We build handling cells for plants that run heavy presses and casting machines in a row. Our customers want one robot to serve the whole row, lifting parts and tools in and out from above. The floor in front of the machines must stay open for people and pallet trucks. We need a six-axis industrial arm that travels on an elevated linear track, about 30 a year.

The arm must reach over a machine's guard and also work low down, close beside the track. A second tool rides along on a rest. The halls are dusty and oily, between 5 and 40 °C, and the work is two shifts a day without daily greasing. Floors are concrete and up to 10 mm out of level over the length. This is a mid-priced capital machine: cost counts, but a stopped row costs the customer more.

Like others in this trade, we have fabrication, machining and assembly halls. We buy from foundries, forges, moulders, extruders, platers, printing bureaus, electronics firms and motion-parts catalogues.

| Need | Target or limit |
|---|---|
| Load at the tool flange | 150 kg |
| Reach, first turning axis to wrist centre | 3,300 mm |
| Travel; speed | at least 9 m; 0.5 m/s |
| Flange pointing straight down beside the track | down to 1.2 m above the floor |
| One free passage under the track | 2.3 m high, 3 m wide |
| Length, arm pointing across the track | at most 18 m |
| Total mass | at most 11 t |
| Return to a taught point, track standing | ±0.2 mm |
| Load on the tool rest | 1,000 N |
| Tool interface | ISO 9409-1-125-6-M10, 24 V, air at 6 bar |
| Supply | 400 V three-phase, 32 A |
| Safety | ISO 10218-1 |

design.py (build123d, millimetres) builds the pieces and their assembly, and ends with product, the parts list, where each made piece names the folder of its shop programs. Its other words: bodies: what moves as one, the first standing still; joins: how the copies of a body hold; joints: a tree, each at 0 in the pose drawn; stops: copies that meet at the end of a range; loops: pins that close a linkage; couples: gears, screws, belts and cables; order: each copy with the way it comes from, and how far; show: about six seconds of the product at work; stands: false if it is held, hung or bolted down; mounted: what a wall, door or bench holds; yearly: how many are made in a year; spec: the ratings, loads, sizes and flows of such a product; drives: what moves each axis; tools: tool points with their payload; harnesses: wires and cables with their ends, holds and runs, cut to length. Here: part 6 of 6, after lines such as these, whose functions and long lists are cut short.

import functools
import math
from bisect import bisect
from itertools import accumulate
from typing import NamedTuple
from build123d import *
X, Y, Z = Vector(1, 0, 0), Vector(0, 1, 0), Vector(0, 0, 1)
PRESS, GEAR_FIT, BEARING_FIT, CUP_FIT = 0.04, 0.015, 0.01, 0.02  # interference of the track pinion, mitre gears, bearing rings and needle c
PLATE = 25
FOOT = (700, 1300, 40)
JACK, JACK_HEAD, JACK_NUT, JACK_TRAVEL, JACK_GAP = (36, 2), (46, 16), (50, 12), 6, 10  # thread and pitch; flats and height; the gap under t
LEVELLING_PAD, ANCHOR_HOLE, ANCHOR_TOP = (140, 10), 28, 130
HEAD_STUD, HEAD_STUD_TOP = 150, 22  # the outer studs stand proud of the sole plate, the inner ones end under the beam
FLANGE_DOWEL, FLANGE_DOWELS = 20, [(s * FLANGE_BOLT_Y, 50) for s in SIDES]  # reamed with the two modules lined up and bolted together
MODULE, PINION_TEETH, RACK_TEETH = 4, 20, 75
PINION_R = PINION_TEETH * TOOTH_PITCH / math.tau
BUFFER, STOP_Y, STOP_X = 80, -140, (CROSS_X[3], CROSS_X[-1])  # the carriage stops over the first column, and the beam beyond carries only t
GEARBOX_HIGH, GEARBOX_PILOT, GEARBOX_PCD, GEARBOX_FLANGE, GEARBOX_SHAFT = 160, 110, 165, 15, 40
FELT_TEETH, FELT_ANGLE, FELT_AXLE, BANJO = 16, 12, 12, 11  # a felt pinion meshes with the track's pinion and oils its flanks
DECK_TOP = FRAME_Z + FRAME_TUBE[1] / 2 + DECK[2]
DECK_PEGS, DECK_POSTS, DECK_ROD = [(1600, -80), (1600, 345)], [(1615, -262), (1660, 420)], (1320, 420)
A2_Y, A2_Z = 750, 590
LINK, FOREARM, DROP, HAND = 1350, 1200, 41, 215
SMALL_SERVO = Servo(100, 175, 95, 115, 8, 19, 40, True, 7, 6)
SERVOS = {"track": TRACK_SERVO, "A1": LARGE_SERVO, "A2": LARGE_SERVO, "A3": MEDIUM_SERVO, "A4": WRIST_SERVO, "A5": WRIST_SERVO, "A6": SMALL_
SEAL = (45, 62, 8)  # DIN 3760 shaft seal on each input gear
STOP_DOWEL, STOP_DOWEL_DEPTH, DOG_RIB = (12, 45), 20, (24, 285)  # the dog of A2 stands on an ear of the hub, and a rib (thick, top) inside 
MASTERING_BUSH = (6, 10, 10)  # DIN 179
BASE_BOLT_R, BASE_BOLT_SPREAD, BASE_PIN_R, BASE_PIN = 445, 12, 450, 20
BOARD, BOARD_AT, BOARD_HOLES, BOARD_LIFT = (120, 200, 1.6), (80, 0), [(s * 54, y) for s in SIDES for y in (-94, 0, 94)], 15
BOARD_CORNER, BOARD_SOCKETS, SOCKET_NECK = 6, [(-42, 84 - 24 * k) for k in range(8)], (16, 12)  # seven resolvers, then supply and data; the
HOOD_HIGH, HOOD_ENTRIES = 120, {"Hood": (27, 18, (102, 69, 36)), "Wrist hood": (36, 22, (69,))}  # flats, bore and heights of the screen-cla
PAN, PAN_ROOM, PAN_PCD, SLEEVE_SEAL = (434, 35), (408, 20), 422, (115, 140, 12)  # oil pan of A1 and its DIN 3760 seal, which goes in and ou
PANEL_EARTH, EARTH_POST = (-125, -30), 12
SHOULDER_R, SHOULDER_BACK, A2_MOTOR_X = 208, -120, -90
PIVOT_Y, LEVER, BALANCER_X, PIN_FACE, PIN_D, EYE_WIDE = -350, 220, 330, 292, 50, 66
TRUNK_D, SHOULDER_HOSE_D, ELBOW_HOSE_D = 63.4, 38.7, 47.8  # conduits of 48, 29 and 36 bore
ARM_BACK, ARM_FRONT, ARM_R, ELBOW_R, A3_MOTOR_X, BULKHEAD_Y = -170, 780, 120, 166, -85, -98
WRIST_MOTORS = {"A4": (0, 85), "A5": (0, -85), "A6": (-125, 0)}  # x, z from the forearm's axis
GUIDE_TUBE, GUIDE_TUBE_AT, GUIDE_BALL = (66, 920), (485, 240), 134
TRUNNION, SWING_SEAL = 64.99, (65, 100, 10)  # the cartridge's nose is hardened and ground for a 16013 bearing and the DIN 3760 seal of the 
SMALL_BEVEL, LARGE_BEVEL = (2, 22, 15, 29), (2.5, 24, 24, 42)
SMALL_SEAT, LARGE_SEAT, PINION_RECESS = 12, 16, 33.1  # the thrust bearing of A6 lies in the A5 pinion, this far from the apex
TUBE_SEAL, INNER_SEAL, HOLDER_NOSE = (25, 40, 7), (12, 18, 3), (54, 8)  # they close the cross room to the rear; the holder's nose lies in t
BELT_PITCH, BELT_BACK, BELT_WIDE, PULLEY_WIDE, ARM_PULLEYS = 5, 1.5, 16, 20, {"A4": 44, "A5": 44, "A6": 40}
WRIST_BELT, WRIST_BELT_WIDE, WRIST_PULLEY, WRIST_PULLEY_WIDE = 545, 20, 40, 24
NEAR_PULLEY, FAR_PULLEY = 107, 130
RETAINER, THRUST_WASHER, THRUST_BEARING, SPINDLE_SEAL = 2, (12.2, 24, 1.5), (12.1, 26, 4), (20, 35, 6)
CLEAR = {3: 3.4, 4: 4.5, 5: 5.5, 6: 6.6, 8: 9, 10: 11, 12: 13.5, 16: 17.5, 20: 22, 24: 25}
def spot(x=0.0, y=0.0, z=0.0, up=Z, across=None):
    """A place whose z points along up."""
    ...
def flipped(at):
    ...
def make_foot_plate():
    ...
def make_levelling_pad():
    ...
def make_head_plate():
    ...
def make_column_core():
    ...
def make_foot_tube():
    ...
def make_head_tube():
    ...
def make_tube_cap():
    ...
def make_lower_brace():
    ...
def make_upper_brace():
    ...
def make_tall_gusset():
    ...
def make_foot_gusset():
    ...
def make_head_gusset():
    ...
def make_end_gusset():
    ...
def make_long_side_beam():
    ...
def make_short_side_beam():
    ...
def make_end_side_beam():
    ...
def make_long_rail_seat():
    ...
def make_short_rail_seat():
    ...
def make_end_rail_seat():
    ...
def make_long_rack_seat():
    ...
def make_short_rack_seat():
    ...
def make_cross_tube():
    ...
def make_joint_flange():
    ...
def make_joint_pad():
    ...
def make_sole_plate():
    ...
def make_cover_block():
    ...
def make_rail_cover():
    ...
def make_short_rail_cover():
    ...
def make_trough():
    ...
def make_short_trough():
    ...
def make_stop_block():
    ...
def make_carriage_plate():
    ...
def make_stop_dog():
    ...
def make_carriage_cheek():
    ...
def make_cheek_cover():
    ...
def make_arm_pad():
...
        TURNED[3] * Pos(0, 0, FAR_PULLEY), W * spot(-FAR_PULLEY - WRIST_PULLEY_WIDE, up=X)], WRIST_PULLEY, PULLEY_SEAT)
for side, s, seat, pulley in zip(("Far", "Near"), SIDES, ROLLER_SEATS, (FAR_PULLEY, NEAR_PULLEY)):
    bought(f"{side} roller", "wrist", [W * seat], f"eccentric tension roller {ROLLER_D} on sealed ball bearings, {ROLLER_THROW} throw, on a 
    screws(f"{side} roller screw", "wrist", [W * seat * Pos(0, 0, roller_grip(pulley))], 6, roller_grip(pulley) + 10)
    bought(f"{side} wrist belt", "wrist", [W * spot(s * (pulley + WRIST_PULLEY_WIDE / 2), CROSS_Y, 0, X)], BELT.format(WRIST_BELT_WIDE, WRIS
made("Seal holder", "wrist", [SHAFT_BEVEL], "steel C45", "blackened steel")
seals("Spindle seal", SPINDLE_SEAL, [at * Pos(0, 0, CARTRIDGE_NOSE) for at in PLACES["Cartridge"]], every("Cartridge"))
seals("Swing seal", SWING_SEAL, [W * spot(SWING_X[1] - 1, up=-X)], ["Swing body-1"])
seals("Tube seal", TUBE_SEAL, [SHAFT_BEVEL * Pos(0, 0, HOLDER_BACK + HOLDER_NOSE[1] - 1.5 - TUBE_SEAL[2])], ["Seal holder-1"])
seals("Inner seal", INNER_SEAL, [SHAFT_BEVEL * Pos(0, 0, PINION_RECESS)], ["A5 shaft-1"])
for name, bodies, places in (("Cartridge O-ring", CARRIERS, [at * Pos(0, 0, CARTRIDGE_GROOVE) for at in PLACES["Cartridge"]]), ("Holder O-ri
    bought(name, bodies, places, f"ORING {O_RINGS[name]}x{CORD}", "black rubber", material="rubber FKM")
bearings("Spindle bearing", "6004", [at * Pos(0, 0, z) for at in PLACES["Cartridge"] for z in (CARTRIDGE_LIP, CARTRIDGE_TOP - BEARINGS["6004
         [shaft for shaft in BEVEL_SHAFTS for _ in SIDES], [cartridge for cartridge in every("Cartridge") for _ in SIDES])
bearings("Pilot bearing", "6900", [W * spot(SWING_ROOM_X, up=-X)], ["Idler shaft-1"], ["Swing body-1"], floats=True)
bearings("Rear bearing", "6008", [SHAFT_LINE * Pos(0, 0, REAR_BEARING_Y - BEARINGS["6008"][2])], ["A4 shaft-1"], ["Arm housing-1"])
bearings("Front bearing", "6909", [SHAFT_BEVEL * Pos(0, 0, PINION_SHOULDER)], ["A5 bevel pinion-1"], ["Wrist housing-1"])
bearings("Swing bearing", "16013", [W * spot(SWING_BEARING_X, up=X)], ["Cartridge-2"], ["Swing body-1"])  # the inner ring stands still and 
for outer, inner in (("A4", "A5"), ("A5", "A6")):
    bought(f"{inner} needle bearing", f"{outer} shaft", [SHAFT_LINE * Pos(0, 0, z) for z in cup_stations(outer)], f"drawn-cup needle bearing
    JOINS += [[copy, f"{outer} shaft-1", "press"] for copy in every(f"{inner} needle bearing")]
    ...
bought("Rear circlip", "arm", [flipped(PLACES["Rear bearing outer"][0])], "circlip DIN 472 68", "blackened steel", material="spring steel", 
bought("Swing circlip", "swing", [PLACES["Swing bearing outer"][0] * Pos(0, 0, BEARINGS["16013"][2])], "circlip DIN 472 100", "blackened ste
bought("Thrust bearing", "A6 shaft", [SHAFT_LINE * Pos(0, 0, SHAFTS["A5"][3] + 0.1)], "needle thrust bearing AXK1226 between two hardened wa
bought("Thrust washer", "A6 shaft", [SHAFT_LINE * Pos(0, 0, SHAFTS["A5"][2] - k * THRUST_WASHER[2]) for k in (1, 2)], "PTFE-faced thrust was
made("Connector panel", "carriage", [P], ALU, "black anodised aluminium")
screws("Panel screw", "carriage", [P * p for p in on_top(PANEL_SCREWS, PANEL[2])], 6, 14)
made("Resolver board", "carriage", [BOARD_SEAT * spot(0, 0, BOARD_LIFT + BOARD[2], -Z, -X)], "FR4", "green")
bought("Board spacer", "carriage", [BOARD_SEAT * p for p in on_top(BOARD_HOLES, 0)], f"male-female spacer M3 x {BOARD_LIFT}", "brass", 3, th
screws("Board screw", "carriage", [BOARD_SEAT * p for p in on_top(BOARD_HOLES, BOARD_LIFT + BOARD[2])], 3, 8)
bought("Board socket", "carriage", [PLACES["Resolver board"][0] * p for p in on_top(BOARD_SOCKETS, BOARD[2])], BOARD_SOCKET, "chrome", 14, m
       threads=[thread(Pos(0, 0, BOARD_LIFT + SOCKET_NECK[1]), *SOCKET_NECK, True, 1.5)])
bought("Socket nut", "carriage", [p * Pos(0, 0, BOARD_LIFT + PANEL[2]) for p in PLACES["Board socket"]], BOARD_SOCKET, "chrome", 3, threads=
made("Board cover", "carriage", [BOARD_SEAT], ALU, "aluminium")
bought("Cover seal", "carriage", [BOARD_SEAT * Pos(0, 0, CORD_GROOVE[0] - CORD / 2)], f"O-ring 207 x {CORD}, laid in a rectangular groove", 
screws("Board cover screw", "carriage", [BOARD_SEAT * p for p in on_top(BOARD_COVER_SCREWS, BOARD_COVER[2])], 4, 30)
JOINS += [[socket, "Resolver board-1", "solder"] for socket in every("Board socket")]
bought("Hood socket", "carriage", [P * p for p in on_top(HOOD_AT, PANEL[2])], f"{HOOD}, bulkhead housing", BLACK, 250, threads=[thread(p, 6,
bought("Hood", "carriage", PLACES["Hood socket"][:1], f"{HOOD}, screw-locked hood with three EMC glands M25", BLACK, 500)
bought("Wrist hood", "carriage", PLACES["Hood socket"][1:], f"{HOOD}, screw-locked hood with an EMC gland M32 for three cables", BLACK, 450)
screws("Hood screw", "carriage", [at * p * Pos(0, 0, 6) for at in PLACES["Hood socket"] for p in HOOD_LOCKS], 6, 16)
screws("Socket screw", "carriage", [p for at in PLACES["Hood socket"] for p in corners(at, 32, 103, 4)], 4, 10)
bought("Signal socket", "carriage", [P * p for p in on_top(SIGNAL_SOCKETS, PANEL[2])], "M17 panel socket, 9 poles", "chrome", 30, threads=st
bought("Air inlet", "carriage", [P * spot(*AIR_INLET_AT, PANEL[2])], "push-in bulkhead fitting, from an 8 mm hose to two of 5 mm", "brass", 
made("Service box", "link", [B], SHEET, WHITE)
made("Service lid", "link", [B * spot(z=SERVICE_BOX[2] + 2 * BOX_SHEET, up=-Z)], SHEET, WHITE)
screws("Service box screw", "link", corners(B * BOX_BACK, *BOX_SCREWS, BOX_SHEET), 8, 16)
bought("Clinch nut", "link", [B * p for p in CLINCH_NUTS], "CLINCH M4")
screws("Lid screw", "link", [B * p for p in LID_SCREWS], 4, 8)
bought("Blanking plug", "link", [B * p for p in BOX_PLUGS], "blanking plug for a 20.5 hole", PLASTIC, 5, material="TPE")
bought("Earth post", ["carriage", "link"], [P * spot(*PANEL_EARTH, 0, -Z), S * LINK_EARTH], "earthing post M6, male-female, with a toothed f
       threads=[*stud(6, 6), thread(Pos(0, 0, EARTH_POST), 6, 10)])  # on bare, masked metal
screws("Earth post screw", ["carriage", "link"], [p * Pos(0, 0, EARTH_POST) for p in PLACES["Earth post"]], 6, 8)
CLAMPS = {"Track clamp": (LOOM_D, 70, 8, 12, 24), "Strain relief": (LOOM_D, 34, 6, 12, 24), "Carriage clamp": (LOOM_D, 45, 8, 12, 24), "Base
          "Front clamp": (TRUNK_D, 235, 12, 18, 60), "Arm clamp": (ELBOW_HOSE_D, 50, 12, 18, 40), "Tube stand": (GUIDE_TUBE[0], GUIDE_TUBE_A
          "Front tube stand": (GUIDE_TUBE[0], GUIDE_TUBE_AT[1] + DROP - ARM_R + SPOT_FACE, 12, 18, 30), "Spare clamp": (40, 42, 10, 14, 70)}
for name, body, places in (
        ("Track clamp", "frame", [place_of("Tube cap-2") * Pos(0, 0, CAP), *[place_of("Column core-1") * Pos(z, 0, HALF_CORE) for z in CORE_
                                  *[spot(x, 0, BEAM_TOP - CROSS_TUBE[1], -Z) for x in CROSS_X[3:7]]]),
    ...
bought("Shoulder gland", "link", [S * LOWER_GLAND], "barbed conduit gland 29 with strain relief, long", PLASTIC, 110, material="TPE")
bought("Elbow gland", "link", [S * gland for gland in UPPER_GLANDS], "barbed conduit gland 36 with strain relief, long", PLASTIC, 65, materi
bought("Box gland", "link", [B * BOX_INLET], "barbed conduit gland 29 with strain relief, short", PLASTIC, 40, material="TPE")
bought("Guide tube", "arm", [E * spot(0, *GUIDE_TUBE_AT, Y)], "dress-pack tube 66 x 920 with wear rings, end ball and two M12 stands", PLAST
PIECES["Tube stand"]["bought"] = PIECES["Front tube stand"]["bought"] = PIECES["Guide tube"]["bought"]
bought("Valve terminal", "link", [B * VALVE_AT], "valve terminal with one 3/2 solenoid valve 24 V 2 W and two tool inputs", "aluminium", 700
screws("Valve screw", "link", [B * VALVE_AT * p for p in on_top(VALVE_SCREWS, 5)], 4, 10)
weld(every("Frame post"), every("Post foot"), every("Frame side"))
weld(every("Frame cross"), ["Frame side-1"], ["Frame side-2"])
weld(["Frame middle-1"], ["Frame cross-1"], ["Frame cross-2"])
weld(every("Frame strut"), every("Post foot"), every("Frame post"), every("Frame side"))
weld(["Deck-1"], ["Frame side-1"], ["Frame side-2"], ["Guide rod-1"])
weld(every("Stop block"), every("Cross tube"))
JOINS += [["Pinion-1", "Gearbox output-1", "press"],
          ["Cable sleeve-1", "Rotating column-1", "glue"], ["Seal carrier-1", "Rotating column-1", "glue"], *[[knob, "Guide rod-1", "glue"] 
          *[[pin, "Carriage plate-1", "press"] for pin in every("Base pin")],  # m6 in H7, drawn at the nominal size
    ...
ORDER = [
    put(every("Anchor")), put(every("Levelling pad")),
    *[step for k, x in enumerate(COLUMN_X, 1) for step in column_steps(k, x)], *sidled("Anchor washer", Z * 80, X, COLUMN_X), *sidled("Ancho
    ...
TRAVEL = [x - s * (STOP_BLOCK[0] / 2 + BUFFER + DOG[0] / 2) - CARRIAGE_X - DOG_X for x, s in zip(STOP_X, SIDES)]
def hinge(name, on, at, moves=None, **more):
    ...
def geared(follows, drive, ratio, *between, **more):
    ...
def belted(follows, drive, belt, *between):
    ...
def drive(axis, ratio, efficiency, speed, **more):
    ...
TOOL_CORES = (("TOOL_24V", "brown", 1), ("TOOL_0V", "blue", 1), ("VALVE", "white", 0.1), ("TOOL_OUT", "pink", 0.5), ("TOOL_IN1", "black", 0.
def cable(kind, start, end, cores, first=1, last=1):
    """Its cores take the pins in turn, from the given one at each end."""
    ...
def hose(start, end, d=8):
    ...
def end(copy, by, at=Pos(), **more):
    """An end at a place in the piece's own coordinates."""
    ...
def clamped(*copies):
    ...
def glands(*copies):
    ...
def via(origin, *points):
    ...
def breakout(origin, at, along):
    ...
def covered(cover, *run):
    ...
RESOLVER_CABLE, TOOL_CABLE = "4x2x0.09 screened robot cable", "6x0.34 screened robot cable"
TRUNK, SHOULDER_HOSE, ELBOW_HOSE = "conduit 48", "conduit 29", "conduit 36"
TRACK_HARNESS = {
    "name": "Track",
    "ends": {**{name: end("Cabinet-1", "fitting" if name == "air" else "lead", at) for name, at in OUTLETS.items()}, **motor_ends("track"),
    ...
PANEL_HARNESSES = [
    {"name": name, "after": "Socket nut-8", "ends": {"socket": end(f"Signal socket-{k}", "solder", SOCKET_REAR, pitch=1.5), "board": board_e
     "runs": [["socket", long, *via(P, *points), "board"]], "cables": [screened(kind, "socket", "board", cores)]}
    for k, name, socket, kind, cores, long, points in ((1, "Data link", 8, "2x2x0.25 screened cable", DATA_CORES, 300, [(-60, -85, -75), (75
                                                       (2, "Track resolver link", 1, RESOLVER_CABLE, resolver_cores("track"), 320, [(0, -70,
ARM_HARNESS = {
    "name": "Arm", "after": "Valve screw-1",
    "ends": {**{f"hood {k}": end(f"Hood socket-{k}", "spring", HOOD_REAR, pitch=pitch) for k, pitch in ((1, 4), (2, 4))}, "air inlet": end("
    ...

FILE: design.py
TOOL_HARNESS = {
    "name": "Tool", "after": "Valve screw-1",
    "ends": {"valve air": end("Valve terminal-1", "fitting", VALVE_PORTS[2]), "valve plug": end("Valve terminal-1", "M12 8", VALVE_PORTS[3]),
             "tool": {"by": "open", "body": "arm", "at": point(place_of("Guide tube-1"), GUIDE_TUBE[1] + 50), "out": list(-Y)}},
    "holds": {**clamped("Arm clamp-2"), **glands("Elbow gland-2", "Guide tube-1"), "port": breakout(S * BOX_PAD, (0, 0, 0), -X)},
    "runs": [["valve air", 145, "port"], ["valve plug", 125, "port"], ["port", 1010, *via(S, (370, 0, 380), (310, 60, 1000)), "Elbow gland-2"],
             covered(ELBOW_HOSE, "Elbow gland-2", 1000, *via(E, (480, 220, 20), (400, 360, 119), (200, 365, 172)), "Arm clamp-2"),
             covered("braid", "Arm clamp-2", 245, *via(E, (-80, 390, 180)), "Guide tube-1", 964, "tool")],
    "cables": [cable(TOOL_CABLE, "valve plug", "tool", TOOL_CORES), hose("valve air", "tool")],
}
HARNESSES = [TRACK_HARNESS, *PANEL_HARNESSES, ARM_HARNESS, TOOL_HARNESS]


def copies(name, shape):
    return [place * shape for place in PLACES[name]]


def fasteners(name):
    return copies(name, make_screw(*SCREWS[name]))


if __name__ == "__main__":
    assembly = Compound(children=[
        *copies("Foot plate", make_foot_plate()),  # Foot plate
        *copies("Column core", make_column_core()),  # Column core
        *copies("Foot tube", make_foot_tube()),  # Foot tube
        *copies("Head tube", make_head_tube()),  # Head tube
        *copies("Tube cap", make_tube_cap()),  # Tube cap
        *copies("Lower brace", make_lower_brace()),  # Lower brace
        *copies("Upper brace", make_upper_brace()),  # Upper brace
        *copies("Tall gusset", make_tall_gusset()),  # Tall gusset
        *copies("Foot gusset", make_foot_gusset()),  # Foot gusset
        *copies("Head gusset", make_head_gusset()),  # Head gusset
        *copies("End gusset", make_end_gusset()),  # End gusset
        *copies("Head plate", make_head_plate()),  # Head plate
        *copies("Anchor", make_ring(0, 24, ANCHOR_TOP)),  # Anchor
        *copies("Levelling pad", make_levelling_pad()),  # Levelling pad
        *copies("Foot jack", make_jack_screw(24, FOOT[2])),  # Foot jack
        *copies("Foot jack nut", make_thin_nut(JACK[0], *JACK_NUT)),  # Foot jack nut
        *copies("Head jack", make_jack_screw(20, PLATE)),  # Head jack
        *copies("Head jack nut", make_thin_nut(JACK[0], *JACK_NUT)),  # Head jack nut
        *copies("Anchor washer", make_ring(*WASHERS[24])),  # Anchor washer
        *copies("Anchor nut", make_nut(24)),  # Anchor nut
        *copies("Head washer", make_ring(*WASHERS[20])),  # Head washer
        *copies("Head stud", make_ring(0, 20, HEAD_STUD)),  # Head stud
        *copies("Head nut", make_nut(20)),  # Head nut
        *copies("Long side beam", make_long_side_beam()),  # Long side beam
        *copies("Long rail seat", make_long_rail_seat()),  # Long rail seat
        *copies("Long rack seat", make_long_rack_seat()),  # Long rack seat
        *copies("Long rail", make_rail(RAILS["Long rail"])),  # Long rail
        *copies("Short side beam", make_short_side_beam()),  # Short side beam
        *copies("Short rail seat", make_short_rail_seat()),  # Short rail seat
        *copies("Short rack seat", make_short_rack_seat()),  # Short rack seat
        *copies("Short rail", make_rail(RAILS["Short rail"])),  # Short rail
        *copies("End side beam", make_end_side_beam()),  # End side beam
        *copies("End rail seat", make_end_rail_seat()),  # End rail seat
        *copies("Joint rail", make_rail(RAILS["Joint rail"])),  # Joint rail
        *copies("End rail", make_rail(RAILS["End rail"])),  # End rail
        *copies("Joint flange", make_joint_flange()),  # Joint flange
        *copies("Cross tube", make_cross_tube()),  # Cross tube
        *copies("Sole plate", make_sole_plate()),  # Sole plate
        *copies("Joint pad", make_joint_pad()),  # Joint pad
        *fasteners("Pad screw"),  # Pad screw
        *copies("Stop block", make_stop_block()),  # Stop block
        *fasteners("Flange bolt"),  # Flange bolt
        *copies("Flange nut", make_nut(20)),  # Flange nut
        *copies("Flange dowel", make_ring(0, FLANGE_DOWEL, 2 * PLATE)),  # Flange dowel
        *copies("Buffer", make_stud_part(BUFFER, BUFFER, 12, 24)),  # Buffer
        *fasteners("Rail screw"),  # Rail screw
        *copies("Rack", make_rack()),  # Rack
        *fasteners("Rack screw"),  # Rack screw
        *copies("Cover block", make_cover_block()),  # Cover block
        *copies("Rail cover", make_rail_cover()),  # Rail cover
        *copies("Short rail cover", make_short_rail_cover()),  # Short rail cover
        *fasteners("Cover screw"),  # Cover screw
        *copies("Trough", make_trough()),  # Trough
        *copies("Short trough", make_short_trough()),  # Short trough
        *fasteners("Trough screw"),  # Trough screw
        *copies("Cabinet", make_cabinet()),  # Cabinet
        *copies("Guide block", make_guide_block()),  # Guide block
        *copies("Carriage cheek", make_carriage_cheek()),  # Carriage cheek
        *fasteners("Block screw"),  # Block screw
        *copies("Cheek cover", make_cheek_cover()),  # Cheek cover
        *fasteners("Cheek cover screw"),  # Cheek cover screw
        *copies("Carriage plate", make_carriage_plate()),  # Carriage plate
        *copies("Stop dog", make_stop_dog()),  # Stop dog
        *fasteners("Dog screw"),  # Dog screw
        *fasteners("Earth screw"),  # Earth screw
        *fasteners("Cheek screw"),  # Cheek screw
        *copies("Drive plate", make_drive_plate()),  # Drive plate
        *fasteners("Drive plate screw"),  # Drive plate screw
        *copies("Gearbox case", make_gearbox_case()),  # Gearbox case
        *copies("Gearbox output", make_gearbox_output()),  # Gearbox output
        *fasteners("Gearbox screw"),  # Gearbox screw
        *copies("Pinion", make_pinion()),  # Pinion
        *copies("Pinion washer", make_ring(CLEAR[12], 44, 4)),  # Pinion washer
        *fasteners("Pinion screw"),  # Pinion screw
        *copies("Lube pipe", make_lube_pipe()),  # Lube pipe
        *copies("Felt axle", make_felt_axle()),  # Felt axle
        *copies("Felt pinion", make_felt_pinion()),  # Felt pinion
        *copies("Lubricator", make_lubricator()),  # Lubricator
        *copies("Chain bracket", make_chain_bracket()),  # Chain bracket
        *fasteners("Bracket screw"),  # Bracket screw
        *copies("Chain anchor", make_chain_anchor()),  # Chain anchor
        *copies("Glide rail", make_glide_rail()),  # Glide rail
        *copies("Drag chain", make_drag_chain()),  # Drag chain
        *fasteners("Chain screw"),  # Chain screw
        *copies("Trough nut", make_lock_nut(6)),  # Trough nut
        *copies("Post foot", make_post_foot()),  # Post foot
        *copies("Frame post", make_frame_post()),  # Frame post
        *copies("Frame side", make_frame_side()),  # Frame side
        *copies("Frame cross", make_frame_cross()),  # Frame cross
        *copies("Frame middle", make_frame_middle()),  # Frame middle
        *copies("Frame strut", make_frame_strut()),  # Frame strut
        *copies("Deck", make_deck()),  # Deck
        *copies("Guide rod", make_guide_rod()),  # Guide rod
        *fasteners("Platform screw"),  # Platform screw
        *copies("Deck peg", make_deck_peg()),  # Deck peg
        *copies("Peg nut", make_lock_nut(10)),  # Peg nut
        *copies("Deck post", make_deck_post()),  # Deck post
        *fasteners("Deck post screw"),  # Deck post screw
        *copies("Clamp lever", make_clamp_lever()),  # Clamp lever
        *copies("Ball knob", make_ball_knob()),  # Ball knob
        *copies("Arm pad", make_arm_pad()),  # Arm pad
        *copies("Base pin", make_ring(0, BASE_PIN, 80)),  # Base pin
        *copies("Base", make_base()),  # Base
        *copies("Base washer", make_ring(*WASHERS[24])),  # Base washer
        *fasteners("Base bolt"),  # Base bolt
        *copies("Cable bridge", make_cable_bridge()),  # Cable bridge
        *fasteners("Bridge screw"),  # Bridge screw
        *copies("Seal carrier", make_seal_carrier()),  # Seal carrier
        *copies("Rotating column", make_rotating_column()),  # Rotating column
        *copies("Cable sleeve", make_cable_sleeve()),  # Cable sleeve
        *copies("Oil pan", make_oil_pan()),  # Oil pan
        *fasteners("Pan screw"),  # Pan screw
        *copies("Sleeve seal", make_shaft_seal(*SLEEVE_SEAL)),  # Sleeve seal
        *copies("Link arm", make_link_arm()),  # Link arm
        *copies("Shoulder cap", make_shoulder_cap()),  # Shoulder cap
        *copies("Elbow cap", make_elbow_cap()),  # Elbow cap
        *copies("Cap limiter", make_ring(*LIMITERS[8])),  # Cap limiter
        *fasteners("Hub cap screw"),  # Hub cap screw
        *copies("Core cover", make_core_cover()),  # Core cover
        *fasteners("Core cover screw"),  # Core cover screw
        *copies("Arm housing", make_arm_housing()),  # Arm housing
        *copies("Arm extension", make_arm_extension()),  # Arm extension
        *fasteners("Extension screw"),  # Extension screw
        *copies("Motor plate", make_motor_plate()),  # Motor plate
        *fasteners("Motor plate screw"),  # Motor plate screw
        *copies("Motor nut", make_square_nut()),  # Motor nut
        *copies("Belt cover", make_belt_cover()),  # Belt cover
        *fasteners("Belt cover screw"),  # Belt cover screw
        *copies("Wrist housing", make_wrist_housing()),  # Wrist housing
        *copies("Near wrist cover", make_near_wrist_cover()),  # Near wrist cover
        *copies("Far wrist cover", make_far_wrist_cover()),  # Far wrist cover
        *copies("Cover limiter", make_ring(*LIMITERS[5])),  # Cover limiter
        *fasteners("Wrist cover screw"),  # Wrist cover screw
        *copies("Swing body", make_swing_body()),  # Swing body
        *copies("Tool flange", make_tool_flange()),  # Tool flange
        *copies("A1 reducer case", make_reducer_case(R1)),  # A1 reducer case
        *copies("A1 main bearing", make_main_bearing(R1)),  # A1 main bearing
        *copies("A1 output seal", make_ring(R1.carrier, R1.carrier + 16, 6)),  # A1 output seal
        *copies("A1 carrier", make_reducer_carrier(R1)),  # A1 carrier
        *copies("A1 cycloid disc", make_cycloid_disc(R1)),  # A1 cycloid disc
        *copies("A1 crankshaft", make_crankshaft(R1)),  # A1 crankshaft
        *fasteners("A1 case screw"),  # A1 case screw
        *fasteners("A1 carrier screw"),  # A1 carrier screw
        *copies("A2 reducer case", make_reducer_case(R2)),  # A2 reducer case
        *copies("A2 main bearing", make_main_bearing(R2)),  # A2 main bearing
        *copies("A2 output seal", make_ring(R2.carrier, R2.carrier + 16, 6)),  # A2 output seal
        *copies("A2 carrier", make_reducer_carrier(R2)),  # A2 carrier
        *copies("A2 cycloid disc", make_cycloid_disc(R2)),  # A2 cycloid disc
        *copies("A2 crankshaft", make_crankshaft(R2)),  # A2 crankshaft
        *fasteners("A2 case screw"),  # A2 case screw
        *copies("A2 stop", make_a2_stop()),  # A2 stop
        *copies("A2 stop pad", make_stop_pad("A2")),  # A2 stop pad
        *fasteners("A2 stop screw"),  # A2 stop screw
        *fasteners("A2 pad screw"),  # A2 pad screw
        *copies("A2 stop dowel", make_ring(0, *STOP_DOWEL)),  # A2 stop dowel
        *fasteners("A2 carrier screw"),  # A2 carrier screw
        *copies("A3 reducer case", make_reducer_case(R3)),  # A3 reducer case
        *copies("A3 main bearing", make_main_bearing(R3)),  # A3 main bearing
        *copies("A3 output seal", make_ring(R3.carrier, R3.carrier + 16, 6)),  # A3 output seal
        *copies("A3 carrier", make_reducer_carrier(R3)),  # A3 carrier
        *copies("A3 cycloid disc", make_cycloid_disc(R3)),  # A3 cycloid disc
        *copies("A3 crankshaft", make_crankshaft(R3)),  # A3 crankshaft
        *fasteners("A3 case screw"),  # A3 case screw
        *copies("A3 stop", make_a3_stop()),  # A3 stop
        *copies("A3 stop pad", make_stop_pad("A3")),  # A3 stop pad
        *fasteners("A3 stop screw"),  # A3 stop screw
        *fasteners("A3 pad screw"),  # A3 pad screw
        *copies("A3 stop dowel", make_ring(0, *STOP_DOWEL)),  # A3 stop dowel
        *fasteners("A3 carrier screw"),  # A3 carrier screw
        *copies("A4 reducer case", make_reducer_case(R4)),  # A4 reducer case
        *copies("A4 main bearing", make_main_bearing(R4)),  # A4 main bearing
        *copies("A4 output seal", make_ring(R4.carrier, R4.carrier + 16, 6)),  # A4 output seal
        *copies("A4 carrier", make_reducer_carrier(R4)),  # A4 carrier
        *copies("A4 cycloid disc", make_cycloid_disc(R4)),  # A4 cycloid disc
        *fasteners("A4 case screw"),  # A4 case screw
        *fasteners("A4 carrier screw"),  # A4 carrier screw
        *copies("A5 reducer case", make_reducer_case(R5)),  # A5 reducer case
        *copies("A5 main bearing", make_main_bearing(R5)),  # A5 main bearing
        *copies("A5 output seal", make_ring(R5.carrier, R5.carrier + 16, 6)),  # A5 output seal
        *copies("A5 carrier", make_reducer_carrier(R5)),  # A5 carrier
        *copies("A5 cycloid disc", make_cycloid_disc(R5)),  # A5 cycloid disc
        *fasteners("A5 case screw"),  # A5 case screw
        *fasteners("A5 carrier screw"),  # A5 carrier screw
        *copies("A6 reducer case", make_reducer_case(R6)),  # A6 reducer case
        *copies("A6 main bearing", make_main_bearing(R6)),  # A6 main bearing
        *copies("A6 output seal", make_ring(R6.carrier, R6.carrier + 16, 6)),  # A6 output seal
        *copies("A6 carrier", make_reducer_carrier(R6)),  # A6 carrier
        *copies("A6 cycloid disc", make_cycloid_disc(R6)),  # A6 cycloid disc
        *fasteners("A6 case screw"),  # A6 case screw
        *fasteners("A6 carrier screw"),  # A6 carrier screw
        *copies("Track motor", make_servo_case(SERVOS["track"])),  # Track motor
        *copies("Track stator", make_servo_inside(SERVOS["track"], "stator")),  # Track stator
        *copies("Track brake", make_servo_inside(SERVOS["track"], "brake")),  # Track brake
        *copies("Track resolver", make_servo_inside(SERVOS["track"], "resolver")),  # Track resolver
        *copies("Track rotor", make_servo_rotor(SERVOS["track"])),  # Track rotor
        *fasteners("Track motor screw"),  # Track motor screw
        *copies("A1 motor", make_servo_case(SERVOS["A1"])),  # A1 motor
        *copies("A1 stator", make_servo_inside(SERVOS["A1"], "stator")),  # A1 stator
        *copies("A1 brake", make_servo_inside(SERVOS["A1"], "brake")),  # A1 brake
        *copies("A1 resolver", make_servo_inside(SERVOS["A1"], "resolver")),  # A1 resolver
        *copies("A1 rotor", make_servo_rotor(SERVOS["A1"])),  # A1 rotor
        *fasteners("A1 motor screw"),  # A1 motor screw
        *copies("A2 motor", make_servo_case(SERVOS["A2"])),  # A2 motor
        *copies("A2 stator", make_servo_inside(SERVOS["A2"], "stator")),  # A2 stator
        *copies("A2 brake", make_servo_inside(SERVOS["A2"], "brake")),  # A2 brake
        *copies("A2 resolver", make_servo_inside(SERVOS["A2"], "resolver")),  # A2 resolver
        *copies("A2 rotor", make_servo_rotor(SERVOS["A2"])),  # A2 rotor
        *fasteners("A2 motor screw"),  # A2 motor screw
        *copies("A3 motor", make_servo_case(SERVOS["A3"])),  # A3 motor
        *copies("A3 stator", make_servo_inside(SERVOS["A3"], "stator")),  # A3 stator
        *copies("A3 brake", make_servo_inside(SERVOS["A3"], "brake")),  # A3 brake
        *copies("A3 resolver", make_servo_inside(SERVOS["A3"], "resolver")),  # A3 resolver
        *copies("A3 rotor", make_servo_rotor(SERVOS["A3"])),  # A3 rotor
        *fasteners("A3 motor screw"),  # A3 motor screw
        *copies("A4 motor", make_servo_case(SERVOS["A4"])),  # A4 motor
        *copies("A4 stator", make_servo_inside(SERVOS["A4"], "stator")),  # A4 stator
        *copies("A4 brake", make_servo_inside(SERVOS["A4"], "brake")),  # A4 brake
        *copies("A4 resolver", make_servo_inside(SERVOS["A4"], "resolver")),  # A4 resolver
        *copies("A4 rotor", make_servo_rotor(SERVOS["A4"])),  # A4 rotor
        *fasteners("A4 motor screw"),  # A4 motor screw
        *copies("A5 motor", make_servo_case(SERVOS["A5"])),  # A5 motor
        *copies("A5 stator", make_servo_inside(SERVOS["A5"], "stator")),  # A5 stator
        *copies("A5 brake", make_servo_inside(SERVOS["A5"], "brake")),  # A5 brake
        *copies("A5 resolver", make_servo_inside(SERVOS["A5"], "resolver")),  # A5 resolver
        *copies("A5 rotor", make_servo_rotor(SERVOS["A5"])),  # A5 rotor
        *fasteners("A5 motor screw"),  # A5 motor screw
        *copies("A6 motor", make_servo_case(SERVOS["A6"])),  # A6 motor
        *copies("A6 stator", make_servo_inside(SERVOS["A6"], "stator")),  # A6 stator
        *copies("A6 brake", make_servo_inside(SERVOS["A6"], "brake")),  # A6 brake
        *copies("A6 resolver", make_servo_inside(SERVOS["A6"], "resolver")),  # A6 resolver
        *copies("A6 rotor", make_servo_rotor(SERVOS["A6"])),  # A6 rotor
        *fasteners("A6 motor screw"),  # A6 motor screw
        *copies("Gearbox input", make_input_gear(GEARBOX_HIGH - 61, gear=24)),  # Gearbox input
        *copies("A1 input gear", make_input_gear(A1_MOTOR.position.Z - A1_FACE + 18)),  # A1 input gear
        *copies("A1 centre gear", make_centre_gear()),  # A1 centre gear
        *copies("A2 input gear", make_input_gear(A2_SEAT.position.X - R2.spigot - A2_MOTOR_X - 3)),  # A2 input gear
        *copies("A3 input gear", make_input_gear(A3_SEAT.position.X - R3.spigot - A3_MOTOR_X - 3, A3_SEAL.position.X - A3_MOTOR_X)),  # A3 input gear
        *copies("Shaft seal", make_shaft_seal(*SEAL)),  # Shaft seal
        *copies("Oil plug", make_stud_part(21, 4, 16, 12)),  # Oil plug
        *copies("Drain pipe", make_drain_pipe()),  # Drain pipe
        *copies("Drain plug", make_taper_plug(16, 10)),  # Drain plug
        *copies("Grease plug", make_taper_plug(10, 7)),  # Grease plug
        *copies("Mastering bush", make_ring(MASTERING_BUSH[0], MASTERING_BUSH[1] + CUP_FIT, MASTERING_BUSH[2])),  # Mastering bush
        *copies("Balancer cylinder", make_balancer_cylinder()),  # Balancer cylinder
        *copies("Balancer rod", make_balancer_rod()),  # Balancer rod
        *copies("Balancer pin", make_balancer_pin()),  # Balancer pin
        *copies("Cylinder cap", make_cylinder_cap()),  # Cylinder cap
        *copies("Rod cap", make_rod_cap()),  # Rod cap
        *fasteners("Pin screw"),  # Pin screw
        *copies("Pin lock", make_pin_lock()),  # Pin lock
        *copies("A4 shaft", make_a4_shaft()),  # A4 shaft
        *copies("A4 shaft pulley", make_pulley(ARM_PULLEYS["A4"], PULLEY_WIDE, SHAFTS["A4"][0])),  # A4 shaft pulley
        *copies("A4 shaft bush", make_taper_bush(PULLEY_WIDE, SHAFTS["A4"][0])),  # A4 shaft bush
        *copies("A4 belt", make_belt(ARM_PULLEYS["A4"], BELT_WIDE, math.hypot(*WRIST_MOTORS["A4"]))),  # A4 belt
        *copies("A5 shaft", make_a5_shaft()),  # A5 shaft
        *copies("A5 shaft pulley", make_pulley(ARM_PULLEYS["A5"], PULLEY_WIDE, SHAFTS["A5"][0])),  # A5 shaft pulley
        *copies("A5 shaft bush", make_taper_bush(PULLEY_WIDE, SHAFTS["A5"][0])),  # A5 shaft bush
        *copies("A5 belt", make_belt(ARM_PULLEYS["A5"], BELT_WIDE, math.hypot(*WRIST_MOTORS["A5"]))),  # A5 belt
        *copies("A6 shaft", make_a6_shaft()),  # A6 shaft
        *copies("A6 shaft pulley", make_pulley(ARM_PULLEYS["A6"], PULLEY_WIDE, SHAFTS["A6"][0])),  # A6 shaft pulley
        *copies("A6 shaft bush", make_taper_bush(PULLEY_WIDE, SHAFTS["A6"][0])),  # A6 shaft bush
        *copies("A6 belt", make_belt(ARM_PULLEYS["A6"], BELT_WIDE, math.hypot(*WRIST_MOTORS["A6"]))),  # A6 belt
        *copies("A4 motor pulley", make_hub_pulley("A4")),  # A4 motor pulley
        *copies("A5 motor pulley", make_hub_pulley("A5")),  # A5 motor pulley
        *copies("A6 motor pulley", make_pulley(ARM_PULLEYS["A6"], PULLEY_WIDE, SMALL_SERVO.shaft)),  # A6 motor pulley
        *copies("A6 motor bush", make_taper_bush(PULLEY_WIDE, SMALL_SERVO.shaft)),  # A6 motor bush
        *fasteners("Draw screw"),  # Draw screw
        *copies("Cartridge", make_cartridge()),  # Cartridge
        *copies("Bearing retainer", make_bearing_retainer()),  # Bearing retainer
        *fasteners("Cartridge screw"),  # Cartridge screw
        *copies("A6 bevel shaft", make_a6_bevel_shaft()),  # A6 bevel shaft
        *copies("Idler shaft", make_idler_shaft()),  # Idler shaft
        *copies("A5 bevel shaft", make_a5_bevel_shaft()),  # A5 bevel shaft
        *copies("A4 eccentric shaft", make_eccentric_shaft(R4)),  # A4 eccentric shaft
        *copies("A5 eccentric shaft", make_eccentric_shaft(R5)),  # A5 eccentric shaft
        *copies("A6 eccentric shaft", make_eccentric_shaft(R6)),  # A6 eccentric shaft
        *copies("A6 bevel gear", make_bevel_gear(SMALL_BEVEL, SMALL_SEAT)),  # A6 bevel gear
        *copies("A5 bevel gear", make_bevel_gear(LARGE_BEVEL, LARGE_SEAT)),  # A5 bevel gear
        *copies("A5 bevel pinion", make_bevel_pinion()),  # A5 bevel pinion
        *copies("Wrist pulley", make_pulley(WRIST_PULLEY, WRIST_PULLEY_WIDE, PULLEY_SEAT)),  # Wrist pulley
        *copies("Wrist bush", make_taper_bush(WRIST_PULLEY_WIDE, PULLEY_SEAT)),  # Wrist bush
        *fasteners("A6 draw screw"),  # A6 draw screw
        *copies("Far roller", make_roller(FAR_PULLEY)),  # Far roller
        *copies("Near roller", make_roller(NEAR_PULLEY)),  # Near roller
        *fasteners("Far roller screw"),  # Far roller screw
        *fasteners("Near roller screw"),  # Near roller screw
        *copies("Far wrist belt", make_wrist_belt(-1)),  # Far wrist belt
        *copies("Near wrist belt", make_wrist_belt(1)),  # Near wrist belt
        *copies("Spindle seal", make_shaft_seal(*SPINDLE_SEAL)),  # Spindle seal
        *copies("Swing seal", make_shaft_seal(*SWING_SEAL)),  # Swing seal
        *copies("Tube seal", make_shaft_seal(*TUBE_SEAL)),  # Tube seal
        *copies("Inner seal", make_shaft_seal(*INNER_SEAL)),  # Inner seal
        *copies("Seal holder", make_seal_holder()),  # Seal holder
        *copies("Cartridge O-ring", make_o_ring(O_RINGS["Cartridge O-ring"])),  # Cartridge O-ring
        *copies("Holder O-ring", make_o_ring(O_RINGS["Holder O-ring"])),  # Holder O-ring
        *copies("Spindle bearing inner", make_bearing_ring("6004", False)),  # Spindle bearing inner
        *copies("Spindle bearing outer", make_bearing_ring("6004", True)),  # Spindle bearing outer
        *copies("Pilot bearing inner", make_bearing_ring("6900", False)),  # Pilot bearing inner
        *copies("Pilot bearing outer", make_bearing_ring("6900", True)),  # Pilot bearing outer
        *copies("Rear bearing inner", make_bearing_ring("6008", False)),  # Rear bearing inner
        *copies("Rear bearing outer", make_bearing_ring("6008", True)),  # Rear bearing outer
        *copies("Front bearing inner", make_bearing_ring("6909", False)),  # Front bearing inner
        *copies("Front bearing outer", make_bearing_ring("6909", True)),  # Front bearing outer
        *copies("Swing bearing inner", make_bearing_ring("16013", False)),  # Swing bearing inner
        *copies("Swing bearing outer", make_bearing_ring("16013", True)),  # Swing bearing outer
        *copies("A5 needle bearing", make_needle_bearing("HK2516")),  # A5 needle bearing
        *copies("A6 needle bearing", make_needle_bearing("HK1216")),  # A6 needle bearing
        *copies("A5 steady bush", make_steady_bush(*STEADIES["A4"][0])),  # A5 steady bush
        *copies("A6 steady bush", make_steady_bush(*STEADIES["A5"][0])),  # A6 steady bush
        *copies("A4 shaft circlip", make_circlip(40)),  # A4 shaft circlip
        *copies("A5 shaft circlip", make_circlip(25)),  # A5 shaft circlip
        *copies("Rear circlip", make_circlip(68)),  # Rear circlip
        *copies("Swing circlip", make_circlip(100)),  # Swing circlip
        *copies("Thrust bearing", make_ring(*THRUST_BEARING)),  # Thrust bearing
        *copies("Thrust washer", make_ring(*THRUST_WASHER)),  # Thrust washer
        *copies("Connector panel", make_connector_panel()),  # Connector panel
        *fasteners("Panel screw"),  # Panel screw
        *copies("Resolver board", make_resolver_board()),  # Resolver board
        *copies("Board spacer", make_stud_part(6, BOARD_LIFT, 3, 6, 3)),  # Board spacer
        *fasteners("Board screw"),  # Board screw
        *copies("Board socket", make_board_socket()),  # Board socket
        *copies("Socket nut", make_thin_nut(SOCKET_NECK[0], 19, 4)),  # Socket nut
        *copies("Board cover", make_board_cover()),  # Board cover
        *copies("Cover seal", make_cover_seal()),  # Cover seal
        *fasteners("Board cover screw"),  # Board cover screw
        *copies("Hood socket", make_hood_socket()),  # Hood socket
        *copies("Hood", make_hood(*HOOD_ENTRIES["Hood"])),  # Hood
        *copies("Wrist hood", make_hood(*HOOD_ENTRIES["Wrist hood"])),  # Wrist hood
        *fasteners("Hood screw"),  # Hood screw
        *fasteners("Socket screw"),  # Socket screw
        *copies("Signal socket", make_bulkhead()),  # Signal socket
        *copies("Air inlet", make_bulkhead()),  # Air inlet
        *copies("Service box", make_service_box()),  # Service box
        *copies("Service lid", make_service_lid()),  # Service lid
        *fasteners("Service box screw"),  # Service box screw

        *copies("Clinch nut", make_clinch_nut()),  # Clinch nut
        *fasteners("Lid screw"),  # Lid screw
        *copies("Blanking plug", make_blanking_plug()),  # Blanking plug
        *copies("Earth post", make_stud_part(14, EARTH_POST, 6, 6, 6)),  # Earth post
        *fasteners("Earth post screw"),  # Earth post screw
        *copies("Track clamp", make_hose_clamp(*CLAMPS["Track clamp"])),  # Track clamp
        *copies("Strain relief", make_hose_clamp(*CLAMPS["Strain relief"])),  # Strain relief
        *copies("Carriage clamp", make_hose_clamp(*CLAMPS["Carriage clamp"])),  # Carriage clamp
        *copies("Base clamp", make_hose_clamp(*CLAMPS["Base clamp"])),  # Base clamp
        *copies("Tub clamp", make_hose_clamp(*CLAMPS["Tub clamp"])),  # Tub clamp
        *copies("Column clamp", make_hose_clamp(*CLAMPS["Column clamp"])),  # Column clamp
        *copies("Front clamp", make_hose_clamp(*CLAMPS["Front clamp"])),  # Front clamp
        *copies("Arm clamp", make_hose_clamp(*CLAMPS["Arm clamp"])),  # Arm clamp
        *copies("Tube stand", make_hose_clamp(*CLAMPS["Tube stand"])),  # Tube stand
        *copies("Front tube stand", make_hose_clamp(*CLAMPS["Front tube stand"])),  # Front tube stand
        *copies("Spare clamp", make_hose_clamp(*CLAMPS["Spare clamp"])),  # Spare clamp
        *copies("Shoulder gland", make_hose_gland(SHOULDER_HOSE_D, 75)),  # Shoulder gland
        *copies("Elbow gland", make_hose_gland(ELBOW_HOSE_D, 75)),  # Elbow gland
        *copies("Box gland", make_hose_gland(SHOULDER_HOSE_D, 14)),  # Box gland
        *copies("Guide tube", make_guide_tube()),  # Guide tube
        *copies("Valve terminal", make_valve_terminal()),  # Valve terminal
        *fasteners("Valve screw"),  # Valve screw
    ])

product = {
    "name": "Six-axis shelf arm on an elevated linear track",
    "yearly": 30,
    "pieces": PIECES,
    "bodies": BODY,
    "joins": JOINS,
    "joints": [
        {"name": "track", "type": "slide", "on": "frame", "moves": "carriage", "at": point(C * NEAR_RAIL), "axis": list(X), "range": TRAVEL},
        hinge("A1", "carriage", O * A1_SEAT, "column", range=[-185, 185]),
        hinge("A2", "column", flipped(O * A2_SEAT), "link", range=[-30, 160]),  # the controller's -120 to +70; drawn at -90
        hinge("A3", "link", flipped(E * A3_SEAT), "arm", range=[-210, 65]),  # the controller's -120 to +155; drawn at +90
        hinge("A4", "arm", E * A4_SEAT, "wrist", range=[-350, 350]),
        hinge("A5", "wrist", flipped(W * A5_SEAT), "swing", range=[-122, 122]),
        hinge("A6", "swing", W * A6_SEAT, "flange", range=[-350, 350]),
        hinge("balancer", "column", O * spot(BALANCER_X, PIVOT_Y, A2_Z, X)),
        {"name": "balancer rod", "type": "slide", "on": "balancer", "moves": "balancer rod", "at": point(O * Pos(BALANCER_X, 0, A2_Z)), "axis": list(Y)},
        hinge("pinion", "carriage", DRIVE), hinge("felt pinion", "carriage", PLACES["Felt pinion"][0]),
        *[hinge(f"{axis} rotor", carrier, at) for axis, (at, carrier) in MOTORS.items()],
        hinge("A1 centre gear", "column", O * A1_SEAT),
        hinge("A4 shaft", "arm", SHAFT_LINE), hinge("A5 shaft", "wrist", SHAFT_LINE), hinge("A6 shaft", "wrist", SHAFT_LINE),
        hinge("A5 input", "wrist", flipped(W * A5_SEAT)),
        *[hinge(name, "swing" if name == "A6 idler" else carrier, at) for name, (at, _, carrier) in SPINDLES.items()],
    ],
    "stops": [{"joint": "track", "at": at, "between": ["Stop dog-1", buffer]} for at, buffer in zip(TRAVEL, every("Buffer"))],
    "loops": [{"between": ["balancer rod", "link"], "at": point(S * Pos(BALANCER_X, -LEVER)), "axis": list(X)}],
    "couples": [
        geared("pinion", "track", -math.degrees(1 / PINION_R), "Pinion-1", "Rack-5", unit=True),
        geared("felt pinion", "pinion", -PINION_TEETH / FELT_TEETH, "Felt pinion-1", "Pinion-1"),
        geared("track rotor", "pinion", -GEARBOX_RATIO, "Gearbox input-1", "Gearbox output-1", unit=True),
        geared("A1 centre gear", "A1", R1.ratio / 10, "A1 centre gear-1", "A1 crankshaft-1", unit=True),
        geared("A1 rotor", "A1 centre gear", 10, "A1 input gear-1", "A1 centre gear-1", unit=True),
        geared("A2 rotor", "A2", -R2.ratio, "A2 input gear-1", "A2 crankshaft-1", unit=True),
        geared("A3 rotor", "A3", R3.ratio, "A3 input gear-1", "A3 crankshaft-1", unit=True),
        geared("A4 shaft", "A4", -R4.ratio, "A4 eccentric shaft-1", "A4 cycloid disc-1", unit=True),
        geared("A5 input", "A5", -R5.ratio, "A5 eccentric shaft-1", "A5 cycloid disc-1", unit=True),
        belted("A5 cross", "A5 input", "Far wrist belt-1", "Wrist pulley-3", "Wrist pulley-4"),
        geared("A5 shaft", "A5 cross", 1, "A5 bevel pinion-1", "A5 bevel gear-1"),
        geared("A6 input", "A6", -R6.ratio, "A6 eccentric shaft-1", "A6 cycloid disc-1", unit=True),
        geared("A6 idler", "A6 input", -1, "A6 bevel gear-2", "A6 bevel gear-3"),
        belted("A6 cross", "A6 idler", "Near wrist belt-1", "Wrist pulley-1", "Wrist pulley-2"),
        geared("A6 shaft", "A6 cross", 1, "A6 bevel gear-4", "A6 bevel gear-1"),
        *[belted(f"{axis} rotor", f"{axis} shaft", f"{axis} belt-1", f"{axis} motor pulley-1", f"{axis} shaft pulley-1") for axis in SHAFTS],
    ],
    "drives": [drive("track", 1000 * GEARBOX_RATIO / PINION_R, 0.95, 600), drive("A1", R1.ratio, 0.85, 105),
               drive("A2", R2.ratio, 0.85, 100),
               drive("A3", R3.ratio, 0.85, 107), drive("A4", R4.ratio, 0.8, 135), drive("A5", R5.ratio, 0.77, 130, **{"with": "A4"}),
               drive("A6", R6.ratio, 0.77, 205, **{"with": "A5"})],  # it turns with A4 too
    "tools": [{"on": "Tool flange-1", "at": point(W * Pos(0, HAND)), "payload_kg": 150}],
    "harnesses": HARNESSES,
    "order": ORDER,
    "show": [
        {"move": {"track": 800, "A1": -25, "A2": 35, "A3": -10, "A5": 65}, "seconds": 1.5},
        {"move": {"track": 1400, "A2": 100, "A3": -45, "A5": 35, "A6": 90}, "seconds": 1.2},
        {"move": {"track": 900, "A2": 20, "A3": -15, "A5": 85}, "seconds": 1},
        {"move": {"track": -200, "A1": 165, "A4": 90, "A6": -90}, "seconds": 2},
        {"move": {"track": -700, "A2": 75, "A3": -35, "A4": 0, "A5": 50}, "seconds": 1},
        {"move": {"track": 0, "A1": 0, "A2": 0, "A3": 0, "A5": 0, "A6": 0}, "seconds": 1.8},
    ],
    "stands": False,
    "mounted": every("Anchor", "Levelling pad"),
    "spec": {"grams": 9500000, "volts": 400, "mates": [["Tool flange-1", "PCD 125"]],  # an estimate: arm 1,200 kg, carriage 600, 15 m of track 4,950, columns 2,550, cabinet 200
             "loads": [{"on": "Deck-1", "newtons": 1000, "way": list(-Z), "at": point(C * Pos(*DECK_PEGS[1], DECK_TOP))}]},  # a tool that is set down on the pegs
}
